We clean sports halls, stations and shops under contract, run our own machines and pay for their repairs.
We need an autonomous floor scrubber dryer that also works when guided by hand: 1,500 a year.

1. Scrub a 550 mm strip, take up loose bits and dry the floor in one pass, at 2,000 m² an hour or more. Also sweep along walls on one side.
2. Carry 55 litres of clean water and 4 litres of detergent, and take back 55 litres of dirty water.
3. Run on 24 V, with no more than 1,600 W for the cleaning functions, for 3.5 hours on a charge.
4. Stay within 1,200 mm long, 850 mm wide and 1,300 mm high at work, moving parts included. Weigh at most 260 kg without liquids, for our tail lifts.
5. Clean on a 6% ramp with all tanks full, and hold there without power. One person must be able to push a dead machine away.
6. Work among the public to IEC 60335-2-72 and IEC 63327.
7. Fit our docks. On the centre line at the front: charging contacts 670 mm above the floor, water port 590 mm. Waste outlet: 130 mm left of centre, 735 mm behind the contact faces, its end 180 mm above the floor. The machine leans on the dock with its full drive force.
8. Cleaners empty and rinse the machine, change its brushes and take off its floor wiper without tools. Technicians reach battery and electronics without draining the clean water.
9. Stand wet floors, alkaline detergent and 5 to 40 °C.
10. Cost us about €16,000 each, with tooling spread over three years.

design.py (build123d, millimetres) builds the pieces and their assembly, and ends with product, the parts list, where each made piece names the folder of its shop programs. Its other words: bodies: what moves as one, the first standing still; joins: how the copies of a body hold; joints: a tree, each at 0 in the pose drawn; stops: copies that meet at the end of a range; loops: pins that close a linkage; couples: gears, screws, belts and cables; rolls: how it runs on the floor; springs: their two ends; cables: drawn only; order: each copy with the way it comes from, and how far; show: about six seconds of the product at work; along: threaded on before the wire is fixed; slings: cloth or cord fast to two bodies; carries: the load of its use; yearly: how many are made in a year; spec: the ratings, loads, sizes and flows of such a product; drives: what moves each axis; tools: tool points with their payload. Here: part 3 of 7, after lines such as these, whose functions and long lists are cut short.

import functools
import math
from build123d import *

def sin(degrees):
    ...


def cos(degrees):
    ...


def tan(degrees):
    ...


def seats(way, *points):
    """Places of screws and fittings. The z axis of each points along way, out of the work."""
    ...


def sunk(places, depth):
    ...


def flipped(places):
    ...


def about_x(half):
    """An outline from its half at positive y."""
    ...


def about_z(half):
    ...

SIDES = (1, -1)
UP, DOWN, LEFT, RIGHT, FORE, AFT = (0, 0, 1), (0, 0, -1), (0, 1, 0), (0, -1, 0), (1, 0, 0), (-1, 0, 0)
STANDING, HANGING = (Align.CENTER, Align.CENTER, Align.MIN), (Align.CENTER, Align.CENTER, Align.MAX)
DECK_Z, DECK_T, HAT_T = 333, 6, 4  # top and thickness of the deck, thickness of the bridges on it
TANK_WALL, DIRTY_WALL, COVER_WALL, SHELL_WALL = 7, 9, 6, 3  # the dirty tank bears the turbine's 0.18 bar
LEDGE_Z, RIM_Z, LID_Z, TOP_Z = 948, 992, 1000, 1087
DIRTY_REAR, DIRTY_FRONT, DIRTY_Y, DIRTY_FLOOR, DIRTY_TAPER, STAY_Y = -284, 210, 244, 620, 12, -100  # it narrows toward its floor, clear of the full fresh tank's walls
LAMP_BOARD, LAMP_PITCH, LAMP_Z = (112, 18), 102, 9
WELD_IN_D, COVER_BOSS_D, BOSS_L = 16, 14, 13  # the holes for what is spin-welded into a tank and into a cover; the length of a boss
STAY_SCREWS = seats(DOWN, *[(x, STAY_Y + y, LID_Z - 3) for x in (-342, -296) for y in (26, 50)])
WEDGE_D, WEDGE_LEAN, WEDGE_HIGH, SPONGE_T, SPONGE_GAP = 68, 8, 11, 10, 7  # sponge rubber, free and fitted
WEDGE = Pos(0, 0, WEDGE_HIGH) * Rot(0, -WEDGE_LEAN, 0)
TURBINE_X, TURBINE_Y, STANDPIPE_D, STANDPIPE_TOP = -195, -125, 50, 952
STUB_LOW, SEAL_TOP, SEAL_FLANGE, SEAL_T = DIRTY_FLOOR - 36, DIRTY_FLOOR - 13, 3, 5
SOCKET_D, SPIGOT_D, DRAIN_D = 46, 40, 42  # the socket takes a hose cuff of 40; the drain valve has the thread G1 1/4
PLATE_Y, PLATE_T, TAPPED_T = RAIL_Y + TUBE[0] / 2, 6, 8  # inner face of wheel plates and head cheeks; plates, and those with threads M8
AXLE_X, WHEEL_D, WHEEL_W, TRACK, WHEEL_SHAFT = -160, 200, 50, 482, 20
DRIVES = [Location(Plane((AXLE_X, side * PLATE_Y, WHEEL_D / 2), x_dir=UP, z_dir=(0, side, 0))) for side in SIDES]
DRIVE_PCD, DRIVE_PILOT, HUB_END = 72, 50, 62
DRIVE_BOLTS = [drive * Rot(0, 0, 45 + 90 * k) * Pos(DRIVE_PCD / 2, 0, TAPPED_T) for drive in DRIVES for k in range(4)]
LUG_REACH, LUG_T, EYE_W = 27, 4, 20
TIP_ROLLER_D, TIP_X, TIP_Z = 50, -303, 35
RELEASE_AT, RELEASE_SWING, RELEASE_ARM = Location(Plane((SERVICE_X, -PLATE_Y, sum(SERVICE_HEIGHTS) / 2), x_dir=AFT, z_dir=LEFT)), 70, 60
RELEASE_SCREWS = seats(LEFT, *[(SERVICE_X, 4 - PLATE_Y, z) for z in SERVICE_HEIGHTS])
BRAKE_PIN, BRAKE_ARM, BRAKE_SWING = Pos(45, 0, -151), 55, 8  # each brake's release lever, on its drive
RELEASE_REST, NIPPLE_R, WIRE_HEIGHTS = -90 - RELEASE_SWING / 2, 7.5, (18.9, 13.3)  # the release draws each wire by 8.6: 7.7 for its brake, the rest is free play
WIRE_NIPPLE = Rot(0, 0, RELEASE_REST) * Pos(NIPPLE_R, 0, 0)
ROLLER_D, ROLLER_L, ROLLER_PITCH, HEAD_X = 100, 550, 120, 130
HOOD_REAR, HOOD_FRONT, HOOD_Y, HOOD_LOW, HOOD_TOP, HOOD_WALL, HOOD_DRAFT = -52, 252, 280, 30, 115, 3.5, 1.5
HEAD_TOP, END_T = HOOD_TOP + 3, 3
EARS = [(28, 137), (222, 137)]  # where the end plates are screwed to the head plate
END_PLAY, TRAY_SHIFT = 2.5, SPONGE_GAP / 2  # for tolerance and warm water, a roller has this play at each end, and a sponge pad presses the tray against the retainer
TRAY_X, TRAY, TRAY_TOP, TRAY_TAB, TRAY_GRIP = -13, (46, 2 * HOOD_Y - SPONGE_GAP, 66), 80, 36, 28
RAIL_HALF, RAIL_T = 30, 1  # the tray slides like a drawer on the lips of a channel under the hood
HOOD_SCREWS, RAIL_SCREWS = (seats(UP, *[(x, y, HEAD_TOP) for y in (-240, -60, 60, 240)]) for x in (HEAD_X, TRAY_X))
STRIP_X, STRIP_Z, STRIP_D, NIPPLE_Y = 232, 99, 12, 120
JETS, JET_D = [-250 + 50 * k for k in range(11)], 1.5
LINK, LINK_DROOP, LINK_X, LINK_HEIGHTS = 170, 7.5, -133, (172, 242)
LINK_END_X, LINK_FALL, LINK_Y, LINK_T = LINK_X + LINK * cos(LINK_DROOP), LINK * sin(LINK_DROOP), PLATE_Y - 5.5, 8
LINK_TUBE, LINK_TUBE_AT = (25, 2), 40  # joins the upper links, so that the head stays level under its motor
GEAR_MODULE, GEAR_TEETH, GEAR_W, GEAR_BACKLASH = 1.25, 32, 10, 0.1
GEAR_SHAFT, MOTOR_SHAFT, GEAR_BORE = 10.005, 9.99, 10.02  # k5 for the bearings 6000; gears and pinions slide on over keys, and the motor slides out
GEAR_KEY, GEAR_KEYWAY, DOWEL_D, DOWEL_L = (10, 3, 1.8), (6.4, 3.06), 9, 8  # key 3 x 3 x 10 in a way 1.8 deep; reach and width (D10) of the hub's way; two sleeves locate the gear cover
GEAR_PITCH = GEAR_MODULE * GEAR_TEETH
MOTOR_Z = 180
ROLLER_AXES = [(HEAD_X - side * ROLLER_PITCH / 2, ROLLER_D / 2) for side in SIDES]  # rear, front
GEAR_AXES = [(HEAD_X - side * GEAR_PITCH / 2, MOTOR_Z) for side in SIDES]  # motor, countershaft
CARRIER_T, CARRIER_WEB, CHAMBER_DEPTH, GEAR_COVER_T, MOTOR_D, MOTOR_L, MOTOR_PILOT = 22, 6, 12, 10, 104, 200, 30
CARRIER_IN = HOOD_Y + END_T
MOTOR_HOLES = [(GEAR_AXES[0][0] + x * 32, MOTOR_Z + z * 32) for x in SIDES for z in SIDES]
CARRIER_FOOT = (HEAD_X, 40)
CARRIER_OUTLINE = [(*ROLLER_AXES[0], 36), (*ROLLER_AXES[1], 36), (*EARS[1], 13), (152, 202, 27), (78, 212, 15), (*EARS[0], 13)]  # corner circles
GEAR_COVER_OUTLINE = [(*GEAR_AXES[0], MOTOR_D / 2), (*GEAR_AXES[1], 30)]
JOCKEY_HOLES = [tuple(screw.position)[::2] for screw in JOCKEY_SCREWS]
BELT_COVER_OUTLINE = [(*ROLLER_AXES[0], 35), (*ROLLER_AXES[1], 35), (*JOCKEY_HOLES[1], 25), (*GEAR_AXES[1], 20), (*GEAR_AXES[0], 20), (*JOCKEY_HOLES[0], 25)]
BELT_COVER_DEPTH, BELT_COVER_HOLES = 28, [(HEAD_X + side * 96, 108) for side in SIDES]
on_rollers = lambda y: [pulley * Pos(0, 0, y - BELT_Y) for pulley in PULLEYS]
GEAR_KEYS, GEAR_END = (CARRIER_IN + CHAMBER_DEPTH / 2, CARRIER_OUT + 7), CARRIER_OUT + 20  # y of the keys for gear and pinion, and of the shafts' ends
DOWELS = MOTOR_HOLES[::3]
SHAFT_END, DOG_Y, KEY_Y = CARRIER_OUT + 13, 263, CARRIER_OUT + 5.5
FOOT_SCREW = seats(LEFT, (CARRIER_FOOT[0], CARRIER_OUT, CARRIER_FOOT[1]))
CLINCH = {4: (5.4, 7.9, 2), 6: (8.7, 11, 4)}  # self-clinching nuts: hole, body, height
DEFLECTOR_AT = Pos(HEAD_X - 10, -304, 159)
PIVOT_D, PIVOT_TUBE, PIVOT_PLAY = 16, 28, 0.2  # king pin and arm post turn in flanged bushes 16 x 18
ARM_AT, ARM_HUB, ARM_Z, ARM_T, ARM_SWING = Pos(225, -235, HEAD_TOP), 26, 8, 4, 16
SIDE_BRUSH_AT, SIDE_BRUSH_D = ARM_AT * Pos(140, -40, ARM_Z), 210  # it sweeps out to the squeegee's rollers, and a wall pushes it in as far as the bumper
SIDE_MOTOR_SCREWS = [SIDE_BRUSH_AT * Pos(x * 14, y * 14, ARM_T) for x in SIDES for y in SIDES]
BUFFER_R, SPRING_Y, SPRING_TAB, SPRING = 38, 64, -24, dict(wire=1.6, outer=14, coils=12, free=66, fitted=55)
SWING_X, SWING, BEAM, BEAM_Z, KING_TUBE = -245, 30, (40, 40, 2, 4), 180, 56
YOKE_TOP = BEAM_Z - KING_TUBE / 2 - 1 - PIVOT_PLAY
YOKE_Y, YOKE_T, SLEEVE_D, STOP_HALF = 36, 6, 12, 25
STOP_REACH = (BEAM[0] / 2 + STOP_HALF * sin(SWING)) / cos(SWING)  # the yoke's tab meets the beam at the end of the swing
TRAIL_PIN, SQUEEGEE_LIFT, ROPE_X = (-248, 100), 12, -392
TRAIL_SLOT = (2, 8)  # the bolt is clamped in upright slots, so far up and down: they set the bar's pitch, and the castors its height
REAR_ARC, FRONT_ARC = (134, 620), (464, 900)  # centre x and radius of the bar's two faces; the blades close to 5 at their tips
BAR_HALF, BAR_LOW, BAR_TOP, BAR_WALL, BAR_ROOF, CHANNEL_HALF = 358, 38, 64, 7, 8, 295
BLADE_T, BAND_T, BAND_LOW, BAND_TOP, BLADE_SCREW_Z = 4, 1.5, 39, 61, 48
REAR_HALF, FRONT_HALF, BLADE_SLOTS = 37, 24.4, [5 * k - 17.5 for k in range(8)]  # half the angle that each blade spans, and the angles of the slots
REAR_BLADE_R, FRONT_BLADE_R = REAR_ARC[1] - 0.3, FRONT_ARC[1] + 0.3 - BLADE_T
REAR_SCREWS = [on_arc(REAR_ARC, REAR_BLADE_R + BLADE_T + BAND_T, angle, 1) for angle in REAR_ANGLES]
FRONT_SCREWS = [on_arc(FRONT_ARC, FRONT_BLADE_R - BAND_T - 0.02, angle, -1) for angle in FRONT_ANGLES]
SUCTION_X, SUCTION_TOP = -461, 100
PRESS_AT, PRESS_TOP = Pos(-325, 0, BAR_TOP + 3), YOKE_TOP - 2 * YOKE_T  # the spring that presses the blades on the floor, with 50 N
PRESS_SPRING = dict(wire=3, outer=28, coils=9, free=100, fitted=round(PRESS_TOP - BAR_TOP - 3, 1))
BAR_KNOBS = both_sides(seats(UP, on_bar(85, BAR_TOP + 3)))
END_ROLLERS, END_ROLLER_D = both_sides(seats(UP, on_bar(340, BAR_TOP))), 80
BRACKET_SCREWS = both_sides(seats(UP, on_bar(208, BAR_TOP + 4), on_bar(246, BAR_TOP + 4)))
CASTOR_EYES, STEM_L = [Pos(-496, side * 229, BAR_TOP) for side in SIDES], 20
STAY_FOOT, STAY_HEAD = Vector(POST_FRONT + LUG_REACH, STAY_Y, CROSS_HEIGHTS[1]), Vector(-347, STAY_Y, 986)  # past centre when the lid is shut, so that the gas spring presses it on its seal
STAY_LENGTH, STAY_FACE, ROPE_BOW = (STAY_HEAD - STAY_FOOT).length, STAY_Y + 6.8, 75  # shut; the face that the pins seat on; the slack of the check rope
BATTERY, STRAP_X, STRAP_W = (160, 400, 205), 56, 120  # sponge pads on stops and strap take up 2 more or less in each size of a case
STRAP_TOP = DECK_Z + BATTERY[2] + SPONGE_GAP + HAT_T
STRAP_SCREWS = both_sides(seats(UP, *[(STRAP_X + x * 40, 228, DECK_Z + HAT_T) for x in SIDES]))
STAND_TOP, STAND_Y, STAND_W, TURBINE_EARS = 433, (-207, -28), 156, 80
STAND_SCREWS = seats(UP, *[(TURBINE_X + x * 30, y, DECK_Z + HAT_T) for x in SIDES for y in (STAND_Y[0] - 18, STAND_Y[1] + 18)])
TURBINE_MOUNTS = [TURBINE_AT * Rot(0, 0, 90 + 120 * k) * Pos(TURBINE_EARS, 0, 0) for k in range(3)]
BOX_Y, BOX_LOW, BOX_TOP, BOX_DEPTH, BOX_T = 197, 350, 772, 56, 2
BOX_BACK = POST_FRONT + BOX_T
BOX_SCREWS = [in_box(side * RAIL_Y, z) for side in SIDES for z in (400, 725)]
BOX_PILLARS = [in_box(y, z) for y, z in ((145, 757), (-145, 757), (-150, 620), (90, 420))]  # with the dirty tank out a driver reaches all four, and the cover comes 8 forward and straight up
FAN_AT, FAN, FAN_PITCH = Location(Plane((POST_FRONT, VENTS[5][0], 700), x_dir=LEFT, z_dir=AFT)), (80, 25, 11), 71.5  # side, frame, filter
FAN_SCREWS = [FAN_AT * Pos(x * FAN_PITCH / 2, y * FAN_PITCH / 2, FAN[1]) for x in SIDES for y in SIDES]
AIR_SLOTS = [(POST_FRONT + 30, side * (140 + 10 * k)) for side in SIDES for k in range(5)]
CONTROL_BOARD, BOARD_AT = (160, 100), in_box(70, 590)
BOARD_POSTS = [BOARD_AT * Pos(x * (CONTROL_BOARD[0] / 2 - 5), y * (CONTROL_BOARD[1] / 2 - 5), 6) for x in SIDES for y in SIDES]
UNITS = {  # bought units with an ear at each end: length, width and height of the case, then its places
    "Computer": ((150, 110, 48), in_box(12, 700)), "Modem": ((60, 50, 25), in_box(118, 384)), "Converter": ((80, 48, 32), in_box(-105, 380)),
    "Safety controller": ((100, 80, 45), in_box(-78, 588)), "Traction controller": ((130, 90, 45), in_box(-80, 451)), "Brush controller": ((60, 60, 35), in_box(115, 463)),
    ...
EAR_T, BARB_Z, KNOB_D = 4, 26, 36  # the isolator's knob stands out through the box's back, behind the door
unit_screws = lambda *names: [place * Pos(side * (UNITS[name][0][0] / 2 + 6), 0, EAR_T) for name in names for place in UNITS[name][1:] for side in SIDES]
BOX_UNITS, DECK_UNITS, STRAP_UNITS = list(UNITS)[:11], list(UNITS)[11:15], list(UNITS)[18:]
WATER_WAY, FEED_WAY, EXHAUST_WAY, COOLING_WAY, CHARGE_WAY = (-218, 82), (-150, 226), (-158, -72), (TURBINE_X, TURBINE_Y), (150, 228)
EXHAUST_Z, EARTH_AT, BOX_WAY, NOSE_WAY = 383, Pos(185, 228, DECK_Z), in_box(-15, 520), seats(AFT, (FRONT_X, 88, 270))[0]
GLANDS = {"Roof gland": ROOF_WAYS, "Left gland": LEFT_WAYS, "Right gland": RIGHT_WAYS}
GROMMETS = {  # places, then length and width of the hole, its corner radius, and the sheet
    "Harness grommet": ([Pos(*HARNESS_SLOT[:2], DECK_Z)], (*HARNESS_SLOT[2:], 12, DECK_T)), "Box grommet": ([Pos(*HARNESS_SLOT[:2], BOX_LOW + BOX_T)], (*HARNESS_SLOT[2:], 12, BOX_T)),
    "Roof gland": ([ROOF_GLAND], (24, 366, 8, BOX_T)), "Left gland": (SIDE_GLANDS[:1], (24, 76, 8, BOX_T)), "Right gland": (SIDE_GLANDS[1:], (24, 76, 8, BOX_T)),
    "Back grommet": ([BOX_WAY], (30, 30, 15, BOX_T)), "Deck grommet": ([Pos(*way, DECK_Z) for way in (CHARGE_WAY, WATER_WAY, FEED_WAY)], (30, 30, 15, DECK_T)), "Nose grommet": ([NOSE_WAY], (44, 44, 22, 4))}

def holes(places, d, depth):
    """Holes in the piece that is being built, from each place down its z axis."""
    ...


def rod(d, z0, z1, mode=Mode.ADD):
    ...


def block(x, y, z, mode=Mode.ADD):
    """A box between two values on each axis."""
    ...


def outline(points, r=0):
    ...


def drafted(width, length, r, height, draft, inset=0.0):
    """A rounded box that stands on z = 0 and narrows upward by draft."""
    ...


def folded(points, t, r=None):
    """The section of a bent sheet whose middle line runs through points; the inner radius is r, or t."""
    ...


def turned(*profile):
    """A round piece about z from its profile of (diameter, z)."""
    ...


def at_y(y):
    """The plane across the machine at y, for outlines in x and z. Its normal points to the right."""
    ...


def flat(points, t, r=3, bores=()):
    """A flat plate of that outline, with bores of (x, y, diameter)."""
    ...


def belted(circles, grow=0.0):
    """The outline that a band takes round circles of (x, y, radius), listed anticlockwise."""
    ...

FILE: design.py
def tray_form(inset):
    """Drawn rim down, as it lies in the mould."""
    form = drafted(TRAY[0], TRAY[1], 10, TRAY[2] - inset, 2, inset)
    return form.fillet(6 - inset, form.edges().group_by(Axis.Z)[-1])


def tray_drains():
    return [place * Pos(0, 0, TRAY[2]) * Cone(2.1, 2, 3, align=HANGING) for place in GridLocations(16, 28, 2, 18)]


def make_debris_tray():
    """Its flanges run on the rail, a tab at each end holds it down, and the right tab is a grip. Water runs off through its floor."""
    skin, room, drains = tray_form(0), tray_form(2.5), tray_drains()
    edge, tab, end = RAIL_HALF - RAIL_T - 1, TRAY_TAB / 2, HOOD_Y - 10
    half = [(tab - 5, -CARRIER_IN - SPONGE_GAP), (tab, 4 - CARRIER_IN - SPONGE_GAP), (tab, -end - 6), (edge - 6, -end), (edge, 20 - end), (edge, end), (tab, end + 5), (tab, HOOD_Y + TRAY_GRIP - TRAY_SHIFT)]
    flange = outline(half + [(-x, y) for x, y in reversed(half)], 3)
    with BuildPart() as tray:
        add(skin)
        extrude(flange, amount=3, dir=UP)
        add(room, mode=Mode.SUBTRACT)
        holes([Pos(0, CARRIER_IN + 11 - TRAY_SHIFT, 3)], 18, 3)
        add(drains, mode=Mode.SUBTRACT)
    return tray.part


def make_tray_rail():
    """A channel with a lip on each side. The dirt is thrown in through the windows of its front wall."""
    top, low, side = HOOD_TOP - HOOD_WALL - RAIL_T / 2, TRAY_TOP - 3 - RAIL_T / 2, RAIL_HALF - RAIL_T / 2
    half = [(TRAY[0] / 2 + 0.5, low), (side, low), (side, top)]
    section = folded([(TRAY_X + x, z) for x, z in about_z(half)], RAIL_T)
    with BuildPart() as rail:
        extrude(Plane.XZ * section, amount=HOOD_Y - 2, both=True)
        with BuildSketch(Plane.YZ.offset(TRAY_X + side)):
            with Locations((0, (top + low) / 2)):
                with GridLocations(137, 0, 4, 1):
                    RectangleRounded(129, 22, 4)
        extrude(amount=RAIL_T, both=True, mode=Mode.SUBTRACT)
        holes(sunk(RAIL_SCREWS, 3 + HOOD_WALL), CLINCH[4][0], RAIL_T)
    return rail.part


def end_plate_cutouts(y):
    """The slot for the tray's tab and the hole for the water strip."""
    block((TRAY_X - TRAY_TAB / 2 - 1, TRAY_X + TRAY_TAB / 2 + 1), (y - 4, y + 4), (TRAY_TOP - 4, TRAY_TOP + 0.5), Mode.SUBTRACT)
    holes(seats(LEFT, (STRIP_X, y + 4, STRIP_Z)), STRIP_D + 0.4, 8)
    holes(seats(LEFT, *[(x, y + 4, z) for x, z in EARS]), 6.6, 8)


END_REAR, END_FRONT = HOOD_REAR + 2, HOOD_FRONT - 2  # the plates end on the middle of the hood's wall
END_OUTLINE = [(END_REAR, 110), (END_REAR, 20), (END_FRONT, 20), (END_FRONT, 130), (238, 150), (-20, 150)]


def make_end_plate():
    shape = outline(END_OUTLINE, 8)
    with BuildPart() as plate:
        extrude(at_y(HOOD_Y) * shape, amount=END_T, dir=LEFT)
        block((50, 190), (HOOD_Y, CARRIER_IN), (124, 160), Mode.SUBTRACT)  # room for the gear cover
        end_plate_cutouts(HOOD_Y)
        holes(on_rollers(CARRIER_IN), 39, END_T)
        holes(sunk(FOOT_SCREW, CARRIER_T), 6.6, END_T)
    return plate.part


def make_retainer():
    """The right end plate: two knobs free it, and rollers and tray slide out."""
    x, y, z = DEFLECTOR_AT.position
    middle = -HOOD_Y - END_T / 2
    shape, tab = outline(END_OUTLINE, 8), folded([(middle, 140), (middle, z - END_T / 2), (y - 16, z - END_T / 2)], END_T)
    with BuildPart() as plate:
        extrude(at_y(-HOOD_Y) * shape, amount=END_T, dir=RIGHT)
        extrude(Plane.YZ.offset(x) * tab, amount=25, both=True)
        end_plate_cutouts(-HOOD_Y)
        holes(on_rollers(-HOOD_Y), 6.6, END_T)
        holes([DEFLECTOR_AT], 6.4, END_T)
    return plate.part


JET_SEATS = seats(AFT, *[(-STRIP_D / 2, 0, y) for y in JETS])
NIPPLE_SEAT = seats(FORE, (STRIP_D / 2, 0, NIPPLE_Y))


def make_water_strip():
    """A tube with a row of jets over the front roller."""
    with BuildPart() as tube:
        Cylinder(STRIP_D / 2, 2 * CARRIER_IN)
        Cylinder(STRIP_D / 2 - 1, 2 * CARRIER_IN, mode=Mode.SUBTRACT)
        holes(JET_SEATS, JET_D, 3)
        holes(NIPPLE_SEAT, 8, 5)
    return tube.part


NIPPLE_L = 40


def make_strip_nipple():
    return turned((6, 0), (8, 0), (8, NIPPLE_L), (6, NIPPLE_L))


FIXTURE_HOLES = [(HEAD_X + side * 82, 100) for side in SIDES]  # hold the carrier on the mill
SEAT_6002, SEAT_6000 = 31.99, 25.99  # M7 for the outer rings
CARRIER_BORES = [(ROLLER_AXES, SEAT_6002, 28, CARRIER_T), (GEAR_AXES, SEAT_6000, 22, CARRIER_T - CHAMBER_DEPTH)]  # axes, bearing seat, the hole in its shoulder, the seat's mouth
SHOULDER = 2
CIRCLIP_T, CIRCLIP_B, CIRCLIP_LUG, CIRCLIP_GAP, CIRCLIP_HOLE = 1.2, 3.2, 5.4, 6.6, 2.5  # DIN 472 for a bore of 32
GROOVE_D, GROOVE_W, GROOVE_Z = 33.7, 1.3, SHOULDER + 9  # a circlip holds the outer bearing of each drive shaft against its shoulder
CARRIER_TAPS = [(flipped([Pos(x, y) for x, y in JOCKEY_HOLES]), 6, CARRIER_T), (flipped([Pos(x, y) for x, y in BELT_COVER_HOLES]), 5, CARRIER_WEB)]


def carrier_casting(stock=0.0):
    """Its outer face lies on z = 0; x and y are the machine's x and z."""
    web, high = belted(CARRIER_OUTLINE), CARRIER_T + stock
    slope = high * tan(2)
    with BuildPart() as casting:
        extrude(web, amount=CARRIER_WEB, taper=2)
        for points, r in ((ROLLER_AXES, 23), (EARS + JOCKEY_HOLES + [CARRIER_FOOT], 8), (MOTOR_HOLES, 10.5)):
            with Locations(*points):
                Cone(r, r - slope, high, align=STANDING)
        with BuildSketch():  # the gear chamber
            with Locations((HEAD_X, MOTOR_Z)):
                SlotCenterToCenter(GEAR_PITCH, 60)
        extrude(amount=high, taper=2)
        with BuildSketch(Plane.XY.offset(CARRIER_T - CHAMBER_DEPTH)):
            with Locations((HEAD_X, MOTOR_Z)):
                SlotCenterToCenter(GEAR_PITCH, 46)
        extrude(amount=CHAMBER_DEPTH + 3, taper=-2, mode=Mode.SUBTRACT)
        for axes, _, through, _ in CARRIER_BORES:  # cored
            with Locations(*axes):
                Cone(through / 2 - 1.2, through / 2 - 1.2 + slope, high, align=STANDING, mode=Mode.SUBTRACT)
    return casting.part


def make_drive_carrier():
    casting = carrier_casting()
    with BuildPart() as carrier:
        add(casting)
        for axes, seat, through, mouth in CARRIER_BORES:
            holes([Pos(x, y, mouth) for x, y in axes], through, mouth)
            holes([Pos(x, y, mouth) for x, y in axes], seat, mouth - SHOULDER)
        holes([Pos(x, y, GROOVE_Z + GROOVE_W) for x, y in ROLLER_AXES], GROOVE_D, GROOVE_W)
        holes([Pos(x, y, CARRIER_T) for x, y in EARS + MOTOR_HOLES + FIXTURE_HOLES + [CARRIER_FOOT]], 6.6, CARRIER_T)
        holes([Pos(x, y, 10) for x, y in MOTOR_HOLES], 13, 10)
        holes([Pos(x, y, CARRIER_T) for x, y in DOWELS], DOWEL_D, DOWEL_L / 2)
        for places, d, depth in CARRIER_TAPS:
            holes(places, d, depth)
    return carrier.part


COVER_SEAT = [(26.01, 8.3), (22, 8.8)]  # H7 for the floating bearing 6000, and the relief under its inner ring
COVER_DOWEL = (DOWEL_D + 0.02, DOWEL_L / 2 + 0.5)


def gear_cover_blank():
    shape = belted(GEAR_COVER_OUTLINE)
    with BuildPart() as cover:
        extrude(shape, amount=GEAR_COVER_T)
        holes([Pos(*GEAR_AXES[0], GEAR_COVER_T)], MOTOR_PILOT - 2, GEAR_COVER_T)
    return cover.part


def make_gear_cover():
    blank = gear_cover_blank()
    with BuildPart() as cover:
        add(blank)
        holes([Pos(*GEAR_AXES[0], GEAR_COVER_T)], MOTOR_PILOT, GEAR_COVER_T)
        for d, depth in COVER_SEAT:
            holes(flipped([Pos(*GEAR_AXES[1])]), d, depth)
        holes([Pos(x, y, GEAR_COVER_T) for x, y in MOTOR_HOLES], 6.6, GEAR_COVER_T)
        holes(flipped([Pos(x, y) for x, y in DOWELS]), *COVER_DOWEL)
    return cover.part


def belt_cover_form(inset):
    """Its flange lies under z = 0, on the carrier's outer face."""
    shape = belted(BELT_COVER_OUTLINE, -inset)
    with BuildPart() as form:
        extrude(shape, amount=inset - BELT_COVER_DEPTH, taper=1.5)
        fillet(form.edges().group_by(Axis.Z)[0], 6 - inset)
    return form.part


def belt_cover_drain():
    """A groove in the flange at its lowest edge."""
    return Pos(HEAD_X + 30, 16, 0) * Rot(180, 0, 0) * drafted(8, 14, 1, 1.5, 5)


def make_belt_cover():
    skin, room, flange, drain = belt_cover_form(0), belt_cover_form(SHELL_WALL), belted(CARRIER_OUTLINE), belt_cover_drain()
    with BuildPart() as cover:
        extrude(flange, amount=-SHELL_WALL)
        add(skin)
        add([room, drain], mode=Mode.SUBTRACT)
        holes([Pos(x, y) for x, y in EARS], 14, SHELL_WALL)  # clear of the carrier's screws
        holes([Pos(x, y) for x, y in BELT_COVER_HOLES], 5.5, SHELL_WALL)
    return cover.part


GEAR_BOSS = 15


def make_reversing_gear():
    """The pair runs in a chamber that is packed with grease."""
    pitch_r = GEAR_PITCH / 2
    base_r, root_r, tip_r = pitch_r * cos(20), pitch_r - 1.25 * GEAR_MODULE, pitch_r + GEAR_MODULE
    involute = lambda r: math.degrees(math.tan(math.acos(base_r / r)) - math.acos(base_r / r))
    half = 90 / GEAR_TEETH - math.degrees(GEAR_BACKLASH / 2 / pitch_r) + involute(pitch_r)
    radii = [base_r + (tip_r - base_r) * k / 4 for k in range(5)]
    flank = [(r * cos(half - involute(r)), r * sin(half - involute(r))) for r in radii]
    foot = ((root_r - 0.5) * cos(half), (root_r - 0.5) * sin(half))
    with BuildSketch() as tooth:
        with BuildLine():
            for side in SIDES:
                Spline(*[(x, side * y) for x, y in flank])
                Line((foot[0], side * foot[1]), (flank[0][0], side * flank[0][1]))
            Line(foot, (foot[0], -foot[1]))
            ThreePointArc(flank[-1], (tip_r, 0), (flank[-1][0], -flank[-1][1]))
        make_face()
    with BuildPart() as gear:
        with BuildSketch(Plane.XY.offset(1)):
            Circle(root_r)
            with PolarLocations(0, GEAR_TEETH):
                add(tooth.sketch)
        extrude(amount=GEAR_W)
        rod(GEAR_BOSS, 0, CHAMBER_DEPTH)
        rod(GEAR_BORE, 0, CHAMBER_DEPTH, Mode.SUBTRACT)
        block((0, GEAR_KEYWAY[0]), (-GEAR_KEYWAY[1] / 2, GEAR_KEYWAY[1] / 2), (0, CHAMBER_DEPTH), Mode.SUBTRACT)
    return gear.part


COUNTERSHAFT_Y = CARRIER_IN - 8
COUNTERSHAFT_L = GEAR_END - COUNTERSHAFT_Y


def gear_shaft(d, y, *root):
    """z = 0 lies at y. It has a keyway for the gear and one for the pinion, and a thread M4 in its end."""
    end = GEAR_END - y
    blank = turned(*root, (d, end - 0.5), (d - 1, end), (4, end), (4, end - 9), (3.3, end - 9), (3.3, end - 11.5), (0, end - 12.5))
    with BuildPart() as shaft:
        add(blank)
        for key_y in GEAR_KEYS:
            with BuildSketch(Plane((5 - GEAR_KEY[2], 0, key_y - y), x_dir=UP, z_dir=FORE)):
                SlotOverall(*GEAR_KEY[:2])
            extrude(amount=GEAR_KEY[2] + 1, mode=Mode.SUBTRACT)
    return shaft.part


def make_countershaft():
    return gear_shaft(GEAR_SHAFT, COUNTERSHAFT_Y, (0, 0), (GEAR_SHAFT - 1, 0), (GEAR_SHAFT, 0.5))


JOURNAL, DOG_D, DOG_L, DOG_LEAD, RING_T, KEY = 15.01, 20, 50, 3, 0.3, (12, 5, 3)  # bearing 6002 and its sealing ring; key 5 x 5 x 12 in a way 3 deep
SHAFT_L = SHAFT_END - CARRIER_IN

def make_drive_shaft():
    """z = 0 is the face of the inner bearing, and its shoulder clamps the sealing ring to this; the cross pin in its nose drives the roller."""
    blank = turned((0, -DOG_L), (DOG_D - 2 * DOG_LEAD, -DOG_L), (DOG_D, DOG_LEAD - DOG_L), (DOG_D, -RING_T), (JOURNAL, -RING_T), (JOURNAL, SHAFT_L - 0.5), (JOURNAL - 1, SHAFT_L),
                   (6, SHAFT_L), (6, SHAFT_L - 13), (5, SHAFT_L - 13), (5, SHAFT_L - 17), (0, SHAFT_L - 18.5))
    with BuildPart() as shaft:
        add(blank)
        with BuildSketch(Plane((JOURNAL / 2 - KEY[2], 0, KEY_Y - CARRIER_IN), x_dir=UP, z_dir=FORE)):
            SlotOverall(*KEY[:2])
        extrude(amount=KEY[2] + 1, mode=Mode.SUBTRACT)
        holes(seats(FORE, (DOG_D / 2, 0, DOG_Y - CARRIER_IN)), 6, DOG_D)
    return shaft.part


STUB_COLLAR, STUB_L = 7, 16


def make_idler_stub():
    return turned((6, 0), (DOG_D, 0), (DOG_D, STUB_COLLAR), (JOURNAL, STUB_COLLAR), (JOURNAL, STUB_L - 0.5), (JOURNAL - 1, STUB_L), (6, STUB_L))


CONE, CONE_SEAT, CONE_BORE = [(40, 0), (40, 14), (22, 32)], [(31.93, 9), (27, 11)], 14  # outside; the bearing's seat and the relief under it


def make_idler_cone():
    """Pressed over the idler bearing, which it shields. Its nose catches a roller that hangs 9 low."""
    (seat, depth), (relief, floor) = CONE_SEAT
    return turned(*CONE, (CONE_BORE, CONE[-1][1]), (CONE_BORE, floor), (relief, floor), (relief, depth), (seat, depth), (seat, 0.5), (seat + 1, 0))


def make_link():
    with BuildPart() as link:
        with BuildSketch():
            with Locations((LINK / 2, 0)):
                SlotCenterToCenter(LINK, 26)
                with GridLocations(LINK, 0, 2, 1):
                    Circle(6, mode=Mode.SUBTRACT)
        extrude(amount=LINK_T / 2, both=True)
    return link.part


def make_link_tube():
    d, wall = LINK_TUBE
    return ring(d - 2 * wall, d, 2 * LINK_Y - LINK_T)


SIDE_ARM_TAPS = [(seats(FORE, (SPRING_TAB + ARM_T, SPRING_Y, LUG_REACH)), 8)]


def make_side_arm():
    """Drawn about its pivot. The spring pushes on the upturned tab; the slot round the sleeved pin is the stop at both ends."""
    x, y, _ = SIDE_BRUSH_AT.position - ARM_AT.position
    plan = outline([(-20, -22), (30, -22), (x - 24, y - 26), (x + 24, y - 26), (x + 24, y + 26), (60, 26), (27, 56), (10, SPRING_Y + 14), (-12, SPRING_Y + 14), (-12, SPRING_Y - 18), (-20, SPRING_Y - 28)], 3)
    tab = folded([(0, ARM_Z + ARM_T / 2), (SPRING_TAB + ARM_T / 2, ARM_Z + ARM_T / 2), (SPRING_TAB + ARM_T / 2, LUG_REACH + 12)], ARM_T)
    with BuildPart() as arm:
        extrude(Plane.XY.offset(ARM_Z) * plan, amount=ARM_T, dir=UP)
        extrude(at_y(SPRING_Y - 1) * tab, amount=11, both=True)
        with BuildSketch(Plane.XY.offset(ARM_Z)):
            Circle(PIVOT_TUBE / 2 + 0.1)
            with BuildLine(mode=Mode.PRIVATE) as way:
                CenterArc((0, 0), BUFFER_R, 90 - ARM_SWING, ARM_SWING)
            SlotArc(way.line.edge(), 15.1)
        extrude(amount=ARM_T, mode=Mode.SUBTRACT)
        holes([ARM_AT.inverse() * screw for screw in SIDE_MOTOR_SCREWS], 5.5, ARM_T)
        holes(*SIDE_ARM_TAPS[0], ARM_T)
    return arm.part


def coil(spring):
    return ring(spring["outer"] - 2 * spring["wire"], spring["outer"], spring["fitted"])


def make_arm_spring():
    return coil(SPRING)


# ---------------------------------------------------------------- squeegee


def make_yoke():
    """Its top lies on z = 0, round the king pin"""
    x, z = TRAIL_PIN[0] - SWING_X, TRAIL_PIN[1] - YOKE_TOP
    half, (up, down) = YOKE_T / 2, TRAIL_SLOT
    legs = folded([(-YOKE_Y - half, z - down - 14), (-YOKE_Y - half, -half), (YOKE_Y + half, -half), (YOKE_Y + half, z - down - 14)], YOKE_T)
    tab = folded([(-10, -half), (-STOP_REACH - half, -half), (-STOP_REACH - half, 32)], YOKE_T)
    with BuildPart() as yoke:
        extrude(Plane.YZ.offset(x) * legs, amount=19, both=True)
        extrude(Plane.XZ * tab, amount=STOP_HALF, both=True)
        holes([Location()], 12.2, YOKE_T)
        with BuildSketch(Plane.XZ):
            with Locations((x, z + (up - down) / 2)):
                SlotCenterToCenter(up + down, 8.3, rotation=90)
        extrude(amount=YOKE_Y + YOKE_T, both=True, mode=Mode.SUBTRACT)
    return yoke.part


TONGUE_TAPS = [(PRESS_AT.position.X, 0, 6)]


def make_yoke_tongue():
    """Welded under the yoke; the spring pushes against it"""
    return flat(about_x([(PRESS_AT.position.X - 18, 18), (SWING_X - 10, 22)]), YOKE_T, 4, TONGUE_TAPS)


def make_press_spring():
    return coil(PRESS_SPRING)


def make_trail_sleeve():
    """The bolt clamps it between the yoke's legs, and the trailing arm turns on it"""
    return ring(SLEEVE_D - 3, SLEEVE_D, 2 * YOKE_Y)


def make_trailing_arm():
    """A channel from the yoke to the bar. Its slots are open to the rear, so that the bar slides off. It twists, and has play on its sleeve, so that the bar levels itself"""
    x, z = TRAIL_PIN
    edge = YOKE_Y - 2.5
    section = folded([(-edge, z + 14), (-edge, BAR_TOP + 1.5), (edge, BAR_TOP + 1.5), (edge, z + 14)], 3)
    side = outline([(x + 14, BAR_TOP), (x + 14, z + 13), (x - 16, z + 13), (ROPE_X - 12, 94), (ROPE_X - 12, BAR_TOP)])
    paddle = outline(about_x([(-476, 106), (-432, 106), (-412, 27), (-395, 27)]), 3)
    with BuildPart() as arm:
        extrude(Plane.YZ * section, amount=500, dir=AFT)
        extrude(Plane.XZ * side, amount=50, both=True, mode=Mode.INTERSECT)
        extrude(Plane.XY.offset(BAR_TOP) * paddle, amount=3, dir=UP)
        with BuildSketch(Plane.XY.offset(BAR_TOP)):
            with Locations(*[(knob.position.X - 20, knob.position.Y) for knob in BAR_KNOBS]):
                SlotCenterToCenter(40, 9)
            with Locations((SUCTION_X - 20, 0)):
                SlotCenterToCenter(40, 44)
        extrude(amount=3, mode=Mode.SUBTRACT)
        holes(seats(LEFT, (x, 40, z)), SLEEVE_D + 0.5, 80)
        holes([PRESS_AT], 6.4, 3)
        holes(seats(LEFT, (ROPE_X, 40, 84)), 6, 10)
    return arm.part


def crescent(inset, half, z, height, draft):
    """The bar's shape between its two arcs, from z upward, narrowing by draft."""
    lean = height * tan(draft)
    with BuildPart() as form:
        with Locations((REAR_ARC[0], 0, z)):
            Cone(REAR_ARC[1] - inset, REAR_ARC[1] - inset - lean, height, align=STANDING)
        with Locations((FRONT_ARC[0], 0, z)):
            Cone(FRONT_ARC[1] + inset, FRONT_ARC[1] + inset + lean, height, align=STANDING, mode=Mode.SUBTRACT)
        with BuildSketch(Plane.YZ):
            Polygon((-half, z), (half, z), (half - lean, z + height), (lean - half, z + height), align=None)
        extrude(amount=-600, mode=Mode.INTERSECT)
        fillet(form.edges().group_by(Axis.Z)[-1], 2)
    return form.part


def bar_channel():
    return crescent(BAR_WALL, CHANNEL_HALF, BAR_LOW - 1, BAR_TOP - BAR_ROOF - BAR_LOW + 1, 2)


def bar_casting():
    body, channel = crescent(0, BAR_HALF, BAR_LOW, BAR_TOP - BAR_LOW, 1.5), bar_channel()
    with BuildPart() as bar:
        add(body)
        with Locations((SUCTION_X, 0, BAR_TOP - 1)):  # spigot for a hose cuff of 40
            Cone(20.4, 19.6, SUCTION_TOP - BAR_TOP + 1, align=STANDING)
        add(channel, mode=Mode.SUBTRACT)
        with Locations((SUCTION_X, 0, BAR_TOP - BAR_ROOF - 1)):
            Cone(15.3, 16.1, SUCTION_TOP - BAR_TOP + BAR_ROOF + 1, align=STANDING, mode=Mode.SUBTRACT)
    return bar.part


BAR_TAPS = [(sunk(BAR_KNOBS, 3), 8, BAR_ROOF), (sunk(BRACKET_SCREWS, 4), 6, BAR_ROOF), (END_ROLLERS, 6, BAR_TOP - BAR_LOW), (sunk(REAR_SCREWS + FRONT_SCREWS, BAND_T + BLADE_T - 0.3), 5, BAR_WALL + 1)]


def make_squeegee_bar():
    casting = bar_casting()
    with BuildPart() as bar:
        add(casting)
        for places, d, depth in BAR_TAPS:
            holes(places, d, depth)
    return bar.part


def curved_strip(arc, r, t, half, low, top, screws, slots=()):
    """A strip of thickness t outside the radius r, with a hole for each screw."""
    with BuildPart() as strip:
        with BuildSketch(Plane((arc[0], 0, 0), x_dir=(-cos(half), sin(half), 0), z_dir=(sin(half), cos(half), 0))):
            Polygon((r, low), (r + t, low), (r + t, top), (r, top), align=None)
        revolve(axis=Axis((arc[0], 0, 0), UP), revolution_arc=2 * half)
        holes(sunk(screws, -1), 5.5, 10)
        for angle in slots:  # let the water into the channel
            with Locations(Pos(arc[0], 0, 0) * Rot(0, 0, angle) * Pos(-r, 0, 0)):
                Box(20, 6, 24, mode=Mode.SUBTRACT)
    return strip.part


def make_rear_blade():
    return curved_strip(REAR_ARC, REAR_BLADE_R, BLADE_T, REAR_HALF, 0, BAR_TOP - 2, REAR_SCREWS)


def make_front_blade():
    return curved_strip(FRONT_ARC, FRONT_BLADE_R, BLADE_T, FRONT_HALF, 0, BAR_TOP - 2, FRONT_SCREWS, BLADE_SLOTS)


def make_rear_band():
    return curved_strip(REAR_ARC, REAR_BLADE_R + BLADE_T, BAND_T, REAR_HALF - 1, BAND_LOW, BAND_TOP, REAR_SCREWS)


def make_front_band():
    return curved_strip(FRONT_ARC, FRONT_BLADE_R - BAND_T, BAND_T, FRONT_HALF - 1, BAND_LOW, BAND_TOP, FRONT_SCREWS)


BRACKET_TAPS = [([Pos(0, 0, 4)], 8)]


def make_castor_bracket():
    """Drawn about the left castor's stem; turned over, it serves the right one."""
    feet = [tuple(screw.position - CASTOR_EYES[0].position)[:2] for screw in BRACKET_SCREWS[:2]]
    shape = belted([(0, 0, 16), (*feet[0], 11), (*feet[1], 11)])
    with BuildPart() as bracket:
        extrude(shape, amount=4)
        holes(*BRACKET_TAPS[0], 4)
        holes([Pos(x, y, 4) for x, y in feet], 6.6, 4)
    return bracket.part


# ---------------------------------------------------------------- inside the body


def hat(y0, y1, top, width, foot=30):
    """A bridge of sheet on the deck, from y0 to y1 inside."""
    left, right, low, high = y0 - HAT_T / 2, y1 + HAT_T / 2, DECK_Z + HAT_T / 2, top - HAT_T / 2
    section = folded([(y0 - foot, low), (left, low), (left, high), (right, high), (right, low), (y1 + foot, low)], HAT_T)
    with BuildPart() as bridge:
        extrude(Plane.YZ * section, amount=width / 2, both=True)
    return bridge.part


STRAP_TAPS = [(sunk(unit_screws(*STRAP_UNITS), EAR_T), 4)]


def make_battery_strap():
    bridge = hat(-BATTERY[1] / 2 - SPONGE_GAP, BATTERY[1] / 2 + SPONGE_GAP, STRAP_TOP, STRAP_W, 32)
    with BuildPart() as strap:
        with Locations((STRAP_X, 0, 0)):
            add(bridge)
        holes(STRAP_SCREWS, 7, HAT_T)
        holes(STRAP_TAPS[0][0], 4, HAT_T)
    return strap.part


STAND_TAPS = [(sunk(TURBINE_MOUNTS, 15), 4)]


def make_turbine_stand():
    bridge = hat(*STAND_Y, STAND_TOP, STAND_W)
    with BuildPart() as stand:
        with Locations((TURBINE_X, 0, 0)):
            add(bridge)
        holes([Pos(TURBINE_X, TURBINE_Y, STAND_TOP)], 110, HAT_T)
        holes(seats(RIGHT, (EXHAUST_WAY[0], STAND_Y[1], EXHAUST_Z)), 56, HAT_T)
        holes(STAND_SCREWS, 7, HAT_T)
        holes(STAND_TAPS[0][0], 4, HAT_T)
    return stand.part


def make_standpipe():
    return ring(STANDPIPE_D - 6, STANDPIPE_D, STANDPIPE_TOP - STUB_LOW)


def make_drain_spigot():
    return ring(SPIGOT_D - 6, SPIGOT_D, DIRTY_FLOOR + DIRTY_WALL - STUB_LOW)


SOCKET = [(40, -24), (SOCKET_D - 1, -24), (SOCKET_D, -23), (SOCKET_D, 0), (WEDGE_D, 0), (WEDGE_D, 16), (40, 16)]  # as turned; it passes the open lid by 4


def make_hose_socket():
    blank = turned(*SOCKET)
    with BuildPart() as socket:
        add(blank)
        split(bisect_by=Plane(WEDGE), keep=Keep.BOTTOM)
    return socket.part


BOX_NUTS, STANDOFF_D = sunk(unit_screws(*BOX_UNITS), EAR_T) + BOX_PILLARS, 4.2


def grommet_hole(name):
    (place,), (length, width, r, t) = GROMMETS[name]
    with BuildSketch(Plane(place)) as hole:
        RectangleRounded(length, width, r)
    extrude(hole.sketch, amount=-t, mode=Mode.SUBTRACT)


def make_electronics_box():
    """A tray that opens forward. Its roof has eaves over the cover."""
    front, back, side = BOX_BACK + BOX_DEPTH - 1.5, BOX_BACK - 1, BOX_Y - 1
    eaves = BOX_BACK + BOX_DEPTH + BOX_T + 2
    upright = folded([(front, BOX_LOW + 1), (back, BOX_LOW + 1), (back, BOX_TOP - 1), (eaves, BOX_TOP - 1)], BOX_T)
    across = folded([(front, -side), (back, -side), (back, side), (front, side)], BOX_T)
    with BuildPart() as box:
        extrude(Plane.XZ * upright, amount=BOX_Y - 6, both=True)
        extrude(Plane.XY.offset(BOX_LOW + 6) * across, amount=BOX_TOP - BOX_LOW - 12, dir=UP)
        block((BOX_BACK + 6, eaves), (-side, side), (BOX_TOP - BOX_T, BOX_TOP))
        for name in ("Box grommet", *GLANDS):
            grommet_hole(name)
        with BuildSketch(Plane.XY.offset(BOX_LOW)):
            with Locations(*AIR_SLOTS):
                SlotOverall(34, 5)
        extrude(amount=BOX_T, mode=Mode.SUBTRACT)
        holes([BOX_WAY], 30, BOX_T)
        holes([FAN_AT], FAN[0] - 4, BOX_T)
        holes(UNITS["Isolator"][1:], KNOB_D + 1, BOX_T)
        holes(BOX_SCREWS, 5, BOX_T)
        holes(BOX_NUTS + sunk(FAN_SCREWS, FAN[1]), CLINCH[4][0], BOX_T)
        holes(sunk(BOARD_POSTS, 6), STANDOFF_D, BOX_T)
    return box.part


def make_box_cover():
    """Its short flanges lap the box's sides."""
    front, edge, top = BOX_BACK + BOX_DEPTH + 1, BOX_Y + 1.5, BOX_TOP - BOX_T - 0.5
    section = folded([(front - 13, -edge), (front, -edge), (front, edge), (front - 13, edge)], BOX_T)
    with BuildPart() as cover:
        extrude(Plane.XY.offset(BOX_LOW) * section, amount=top - BOX_LOW, dir=UP)
        chamfer(cover.edges().filter_by(Axis.Y).group_by(Axis.X)[0], 2)
        holes(sunk(BOX_PILLARS, -BOX_DEPTH - BOX_T), 4.5, BOX_T)
    return cover.part


def make_stay_bracket():
    section = folded([(STAY_FACE + 1.5, STAY_HEAD.Z - 10), (STAY_FACE + 1.5, LID_Z - 1.5), (STAY_FACE + 54, LID_Z - 1.5)], 3)
    side = outline([(STAY_HEAD.X - 10, LID_Z), (STAY_HEAD.X - 10, STAY_HEAD.Z - 10), (STAY_HEAD.X + 10, STAY_HEAD.Z - 10), (-286, LID_Z - 7), (-286, LID_Z)])
    with BuildPart() as bracket:
        extrude(Plane.YZ * section, amount=400, dir=AFT)
        extrude(Plane.XZ * side, amount=200, both=True, mode=Mode.INTERSECT)
        holes(STAY_SCREWS, 6.6, 3)
        holes(seats(RIGHT, (STAY_HEAD.X, STAY_FACE, STAY_HEAD.Z)), 6.2, 3)
    return bracket.part


def make_control_board():
    x, y = (size / 2 for size in CONTROL_BOARD)
    return flat(about_x([(-x, y), (x, y)]), 1.6, 0, [(a * (x - 5), b * (y - 5), 3.2) for a in SIDES for b in SIDES])


def make_lamp_board():
    x, y = (size / 2 for size in LAMP_BOARD)
    return flat(about_x([(-x, y), (x, y)]), 1.6, 0, [(a * LAMP_PITCH / 2, 0, 3.2) for a in SIDES])


# ---------------------------------------------------------------- bought parts, to their outside sizes


@functools.cache
def screw(kind, d, length):
    head, high, key = {"cap": (1.5 * d + 1, d, 0.8 * d), "button": ({3: 5.7, 4: 7.6, 5: 9.5, 6: 10.5}.get(d), 0.55 * d, 0.62 * d), "tapping": (1.9 * d, 0.8 * d, 0.5 * d), "hex": (0, 0.66 * d, 0)}[kind]
    with BuildPart() as part:
        if kind == "hex":
            with BuildSketch():
                RegularPolygon({6: 5, 8: 6.5}[d], 6, major_radius=False)
            extrude(amount=high)
        else:
            rod(head, 0, high)
            chamfer(part.edges().sort_by(Axis.Z)[-1], high * (0.1 if kind == "cap" else 0.55))
            with BuildSketch(Plane.XY.offset(high)):
                RegularPolygon(key / 2, 6, major_radius=False)
            extrude(amount=-high / 2, mode=Mode.SUBTRACT)
        rod(d, -length, 0)
    return part.part


def shoulder_screw(d, shoulder, thread, length):
    """ISO 7379. z = 0 is the face that the shoulder seats on."""
    with BuildPart() as part:
        rod(thread, -length, 0)
        rod(d - 0.04, 0, shoulder)
        rod({6: 10, 8: 13, 10: 16}[d], shoulder, shoulder + 0.7 * d)
        with BuildSketch(Plane.XY.offset(shoulder + 0.7 * d)):
            RegularPolygon(d / 4, 6, major_radius=False)
        extrude(amount=-4, mode=Mode.SUBTRACT)
    return part.part


def lock_nut(d):
    flats, body, high = {5: (8, 4.7, 6.2), 6: (10, 5.2, 7), 8: (13, 6.8, 9.2)}[d]
    with BuildPart() as nut:
        with BuildSketch():
            RegularPolygon(flats / 2, 6, major_radius=False)
        extrude(amount=body)
        rod(flats - 0.8, body, high)
        rod(d, 0, high, Mode.SUBTRACT)
    return nut.part


def ring(inside, outside, high, z=0):
    return turned((inside, z), (outside, z), (outside, z + high), (inside, z + high))


def flanged_bush(bore, length, flange, flange_t):
    """Its flange stands on z = 0."""
    return turned((bore, -length), (bore + 2, -length), (bore + 2, 0), (flange, 0), (flange, flange_t), (bore, flange_t))


def insert(d):
    """A boss that is spin-welded into a wall over its whole thickness; its thread M6 is closed at the inner end."""
    return turned((6, 0), (6, 2 - BOSS_L), (0, 2 - BOSS_L), (0, -BOSS_L), (d, -BOSS_L), (d, 0))


def sealing_ring():
    """Clamped to a bearing's inner ring; its rim runs close on the outer ring and throws the water off."""
    return turned((15.05, 0), (15.05, -RING_T), (20.2, -RING_T), (22, -0.9), (29.6, -0.9), (29.6, -0.1), (29, -0.1), (29, -0.6), (22.2, -0.6), (20.3, 0))


def circlip():
    """As it sits in its groove; it thins toward its lugs."""
    outer = GROOVE_D / 2
    reach, across = outer - CIRCLIP_LUG + CIRCLIP_HOLE, CIRCLIP_GAP / 2 + CIRCLIP_HOLE
    turn = math.degrees(math.asin(across / reach))
    with BuildPart() as clip:
        with BuildSketch():
            Circle(outer + CIRCLIP_B)
            with Locations((0, -0.2 * CIRCLIP_B)):
                Circle(outer - 0.8 * CIRCLIP_B, mode=Mode.SUBTRACT)
            with Locations(*[Rot(0, 0, side * turn) * Pos(-side * CIRCLIP_GAP / 4, -outer) for side in SIDES]):
                Rectangle(2 * CIRCLIP_HOLE + CIRCLIP_GAP / 2, 2 * CIRCLIP_LUG)
            Circle(outer, mode=Mode.INTERSECT)
            Rectangle(CIRCLIP_GAP, GROOVE_D, align=(Align.CENTER, Align.MAX), mode=Mode.SUBTRACT)
            with Locations(*[(side * across, -reach * cos(turn)) for side in SIDES]):
                Circle(CIRCLIP_HOLE / 2, mode=Mode.SUBTRACT)
        extrude(amount=CIRCLIP_T)
    return clip.part


def clinch_nut(d):
    shank, body, high = CLINCH[d]
    return turned((d, -0.9), (shank, -0.9), (shank, 0), (body, 0), (body, high), (d, high))


def spacer(thread, flats, length):
    with BuildPart() as part:
        with BuildSketch():
            RegularPolygon(flats / 2, 6, major_radius=False)
        extrude(amount=length)
        rod(thread, -thread, 0)
        rod(thread, max(length - 8, 1), length, Mode.SUBTRACT)
    return part.part


def key(length, width):
    with BuildPart() as part:
        with BuildSketch():
            SlotOverall(length, width)
        extrude(amount=width)
    return part.part


def star_knob(d, thread, length):
    with BuildPart() as knob:
        rod(0.45 * d, 0, 0.35 * d)
        with BuildSketch(Plane.XY.offset(0.35 * d)):
            Circle(d / 2)
            with PolarLocations(0.56 * d, 7):
                Circle(0.15 * d, mode=Mode.SUBTRACT)
        extrude(amount=0.28 * d)
        rod(thread, -length, 0)
    return knob.part


def buffer():
    return turned((0, -10), (4, -10), (4, 0), (15, 0), (15, 15), (4, 15), (4, 10), (0, 10))


def gearmotor_gearbox():
    """z = 0 is its flange, on the wheel plate's inner face."""
    with BuildPart() as case:
        rod(90, -65, 0)
        chamfer(case.edges().filter_by(GeomType.CIRCLE), 1.5)
        rod(DRIVE_PILOT, 0, 5)
        rod(25.1, -40, 5, Mode.SUBTRACT)
        holes([DRIVES[0].inverse() * bolt for bolt in sunk(DRIVE_BOLTS[:4], TAPPED_T)], 8, 18)
    return case.part


def gearmotor_motor():
    with BuildPart() as motor:
        rod(86, -135, -65)
        with Locations((0, 0, -100)):
            with PolarLocations(43, 20):
                Box(5, 4, 56, mode=Mode.SUBTRACT)
    return motor.part


def gearmotor_brake():
    """With a fork for its release lever, and a seat for the sheath of that lever's cable."""
    x, _, z = BRAKE_PIN.position
    with BuildPart() as brake:
        rod(76, -167, -135)
        for side in SIDES:
            block((36, x + 5), (side * 6.2, side * 9), (z - 6, z + 6))
        with Locations(BRAKE_PIN * Rot(90, 0, 0)):
            Cylinder(1.5, 18)
        block((36, x + BRAKE_ARM + 6), (-6, 6), (-167, -165))
        holes([Pos(x + BRAKE_ARM, 0, -165)], 5.2, 2)
    return brake.part


def brake_lever():
    with BuildPart() as lever:
        block((-4, BRAKE_ARM + 5), (-6, 6), (-3, 3))
        with Locations(Rot(90, 0, 0)):
            Cylinder(1.55, 12, mode=Mode.SUBTRACT)
    return lever.part


def release_base():
    """Carries the lever, a stop for each end of its swing, and the sheaths of two cables."""
    with BuildPart() as base:
        with BuildSketch():
            RectangleRounded(48, 56, 4)
        extrude(amount=4)
        for d, low, high in ((20, 4, 8), (6, 8, 24.2), (14, 24.2, 26)):
            rod(d, low, high)
        with Locations(*[Rot(0, 0, turn) * Pos(19, side * 7.5, 4) for turn, side in ((RELEASE_REST, -1), (RELEASE_REST + RELEASE_SWING, 1))]):
            Cylinder(2.5, 20, align=STANDING)
        y = WIRE_NIPPLE.position.Y
        block((-24, -20), (y - 6, y + 6), (4, 24))
        holes(seats(FORE, *[(-20, y, z) for z in WIRE_HEIGHTS]), 5.2, 4)
        holes([RELEASE_AT.inverse() * screw for screw in RELEASE_SCREWS], 6.6, 4)
    return base.part


def release_lever():
    """Its hub is forked round the two wires, which hook on a pin; it swings away from their sheaths."""
    with BuildPart() as lever:
        with BuildSketch(Plane.XY.offset(8.1)):
            Circle(10)
            with Locations(Rot(0, 0, RELEASE_REST) * Pos(RELEASE_ARM / 2, 0)):
                SlotCenterToCenter(RELEASE_ARM, 10)
            Circle(3.05, mode=Mode.SUBTRACT)
        extrude(amount=16)
        rod(30, 10.5, 21.7, Mode.SUBTRACT)
        with Locations(WIRE_NIPPLE * Pos(0, 0, 16.1)):
            Cylinder(1.5, 12)
    return lever.part


def gearmotor_shaft():
    with BuildPart() as shaft:
        rod(25, -39.9, 16)
        rod(WHEEL_SHAFT, 16, HUB_END - 1)
        rod(8, HUB_END - 23, HUB_END, Mode.SUBTRACT)
        with BuildSketch(Plane((WHEEL_SHAFT / 2 - 3.5, 0, 38), x_dir=UP, z_dir=FORE)):
            SlotOverall(32, 6)
        extrude(amount=6, mode=Mode.SUBTRACT)
    return shaft.part


TYRE_IN = TRACK / 2 - PLATE_Y - WHEEL_W / 2


def wheel_rim():
    out = TYRE_IN + WHEEL_W
    disc = turned((WHEEL_SHAFT + 0.02, 16), (46, 16), (46, 36), (152, 36), (152, TYRE_IN), (164, TYRE_IN), (164, out), (152, out), (152, 44), (46, 44), (46, HUB_END), (WHEEL_SHAFT + 0.02, HUB_END))
    with BuildPart() as rim:
        add(disc)
        block((0, WHEEL_SHAFT / 2 + 2.8), (-3, 3), (0, HUB_END), Mode.SUBTRACT)
        with Locations((0, 0, 40)):
            with PolarLocations(50, 6):
                Cylinder(14, 10, mode=Mode.SUBTRACT)
    return rim.part


def wheel_tyre():
    with BuildPart() as tyre:
        rod(WHEEL_D, TYRE_IN, TYRE_IN + WHEEL_W)
        fillet(tyre.edges().filter_by(GeomType.CIRCLE), 7)
        rod(164, 0, 100, Mode.SUBTRACT)
    return tyre.part


def castor_head(c, stem=0):
    """The fixed part: a plate with four holes, or a cup under a threaded stem."""
    with BuildPart() as head:
        if stem:
            rod(8, 0, stem)
        else:
            with BuildSketch():
                RectangleRounded(100, 85, 8)
                with GridLocations(80, 60, 2, 2):
                    Circle(4.5, mode=Mode.SUBTRACT)
            extrude(amount=-3)
        rod(c["race"], -2 * c["t"], 0)
        rod(c["axle"] + 2, -4 * c["t"] - 0.4, 0)
        rod(c["axle"] + 8, -5 * c["t"], -4 * c["t"] - 0.4)
    return head.part


def castor_fork(c):
    t, top, low, gap = c["t"], -2 * c["t"] - 0.1, c["d"] / 2 - c["height"], c["w"] / 2 + 2
    leg = belted([(-c["trail"], low, c["axle"] * 1.2), (c["race"] * 0.3, top - 2 * t, t), (-c["race"] * 0.3, top - 2 * t, t)])
    with BuildPart() as fork:
        rod(c["race"], top - 2 * t, top)
        for side in SIDES:
            extrude(at_y(side * (gap + t / 2)) * leg, amount=t / 2, both=True)
        with Locations(Pos(-c["trail"], 0, low) * Rot(90, 0, 0)):
            Cylinder(c["axle"] / 2, 2 * (gap + t) + 4)
        rod(c["axle"] + 2.1, top - 2 * t, top, Mode.SUBTRACT)
    return fork.part


def castor_wheel(c):
    with BuildPart() as wheel:
        with Locations(Pos(-c["trail"], 0, c["d"] / 2 - c["height"]) * Rot(90, 0, 0)):
            Cylinder(c["d"] / 2, c["w"])
            fillet(wheel.edges().filter_by(GeomType.CIRCLE), c["w"] / 5)
            Cylinder(c["d"] * 0.35, c["w"], mode=Mode.SUBTRACT)
            Cylinder(c["d"] * 0.35, c["w"] / 2)
            Cylinder(c["axle"], c["w"] + 3.7)
            Cylinder(c["axle"] / 2 + 0.05, c["w"] + 4, mode=Mode.SUBTRACT)
    return wheel.part


def wall_roller():
    with BuildPart() as roller:
        rod(END_ROLLER_D, 2, 18)
        fillet(roller.edges().filter_by(GeomType.CIRCLE), 4)
        rod(56, 14, 18, Mode.SUBTRACT)
        rod(20, 0.1, 19.8)
        rod(8.1, 0, 20, Mode.SUBTRACT)
    return roller.part


def tip_roller():
    with BuildPart() as roller:
        rod(TIP_ROLLER_D, 1, 19)
        fillet(roller.edges().filter_by(GeomType.CIRCLE), 4)
        rod(20, 0.1, 19.8)
        rod(10.1, 0, 20, Mode.SUBTRACT)
    return roller.part


def actuator_case(closed):
    """Its rear pin lies along y at the origin, the rod points to +z, the motor lies at -x."""
    with BuildPart() as case:
        with BuildSketch(Plane.XY.offset(14)):
            with Locations((-19, 0)):
                SlotCenterToCenter(38, 44)
        extrude(amount=30)
        rod(33, 44, closed - 17)
        with Locations((-38, 0, 44)):
            Cylinder(17, 58, align=STANDING)
        block((-10, 10), (-EYE_W / 2, EYE_W / 2), (0, 14))
        with Locations(Rot(90, 0, 0)):
            Cylinder(10, EYE_W)
            Cylinder(3.1, EYE_W, mode=Mode.SUBTRACT)
        rod(20.1, 44, closed, Mode.SUBTRACT)
    return case.part


def actuator_rod(closed):
    """Its eye lies at the origin."""
    with BuildPart() as part:
        rod(20, 44 - closed, 10)
        with Locations(Rot(90, 0, 0)):
            Cylinder(3.1, 30, mode=Mode.SUBTRACT)
    return part.part


GAS_L = 245  # length extended, between the eyes' middles
GAS_STROKE = 80  # stroke
GAS_ROD = 8  # rod diameter
GAS_TUBE = 18  # tube diameter
GAS_BODY = 122  # tube length
GAS_PIN = 8.1  # hole in the eye
GAS_EYE = 16  # eye's outer diameter
GAS_T = 10  # eye's thickness
GAS_END = 20  # eye's middle to its shoulder


def gas_helper(x, way):
    with BuildPart() as eye:  # a flat eye at x, its neck pointing along way
        Cylinder(GAS_EYE / 2, GAS_T)
        with Locations((way * (GAS_END - 3) / 2, 0, 0)):
            Box(GAS_END - 3, 0.8 * GAS_EYE, GAS_T)
        with Locations(Location((way * (GAS_END - 1.5), 0, 0), (0, 90, 0))):
            Cylinder(0.45 * GAS_EYE, 3)  # the round shoulder
        Cylinder(GAS_PIN / 2, GAS_T, mode=Mode.SUBTRACT)
    return eye.part.moved(Location((x, 0, 0)))


def make_gas_tube():
    with BuildPart() as tube:
        with Locations(Location((GAS_END, 0, 0), (0, 90, 0))):
            Cylinder(GAS_TUBE / 2, GAS_BODY, align=(Align.CENTER, Align.CENTER, Align.MIN))
        fillet(tube.faces().sort_by(Axis.X)[0].edges(), 0.2 * GAS_TUBE)
        fillet(tube.faces().sort_by(Axis.X)[-1].edges(), 0.1 * GAS_TUBE)
        with Locations(Location((GAS_END + GAS_BODY - 0.6 * GAS_TUBE, 0, 0), (0, 90, 0))):
            Torus(GAS_TUBE / 2 + 0.6, 1.2, mode=Mode.SUBTRACT)  # the groove rolled in to hold the rod's guide
        with Locations(Location((GAS_END + GAS_BODY, 0, 0), (0, 90, 0))):
            Cylinder(GAS_ROD / 2 + 0.1, GAS_BODY - 6, align=(Align.CENTER, Align.CENTER, Align.MAX), mode=Mode.SUBTRACT)
        add(gas_helper(0, 1))
    return tube.part


def make_gas_rod():
    with BuildPart() as rod:
        with Locations(Location((GAS_L - GAS_END, 0, 0), (0, 90, 0))):
            Cylinder(GAS_ROD / 2, GAS_L - 2 * GAS_END - 8 - GAS_STROKE, align=(Align.CENTER, Align.CENTER, Align.MAX))  # its inner end stops short of the tube's end when pushed in
        add(gas_helper(GAS_L, -1))
    return rod.part
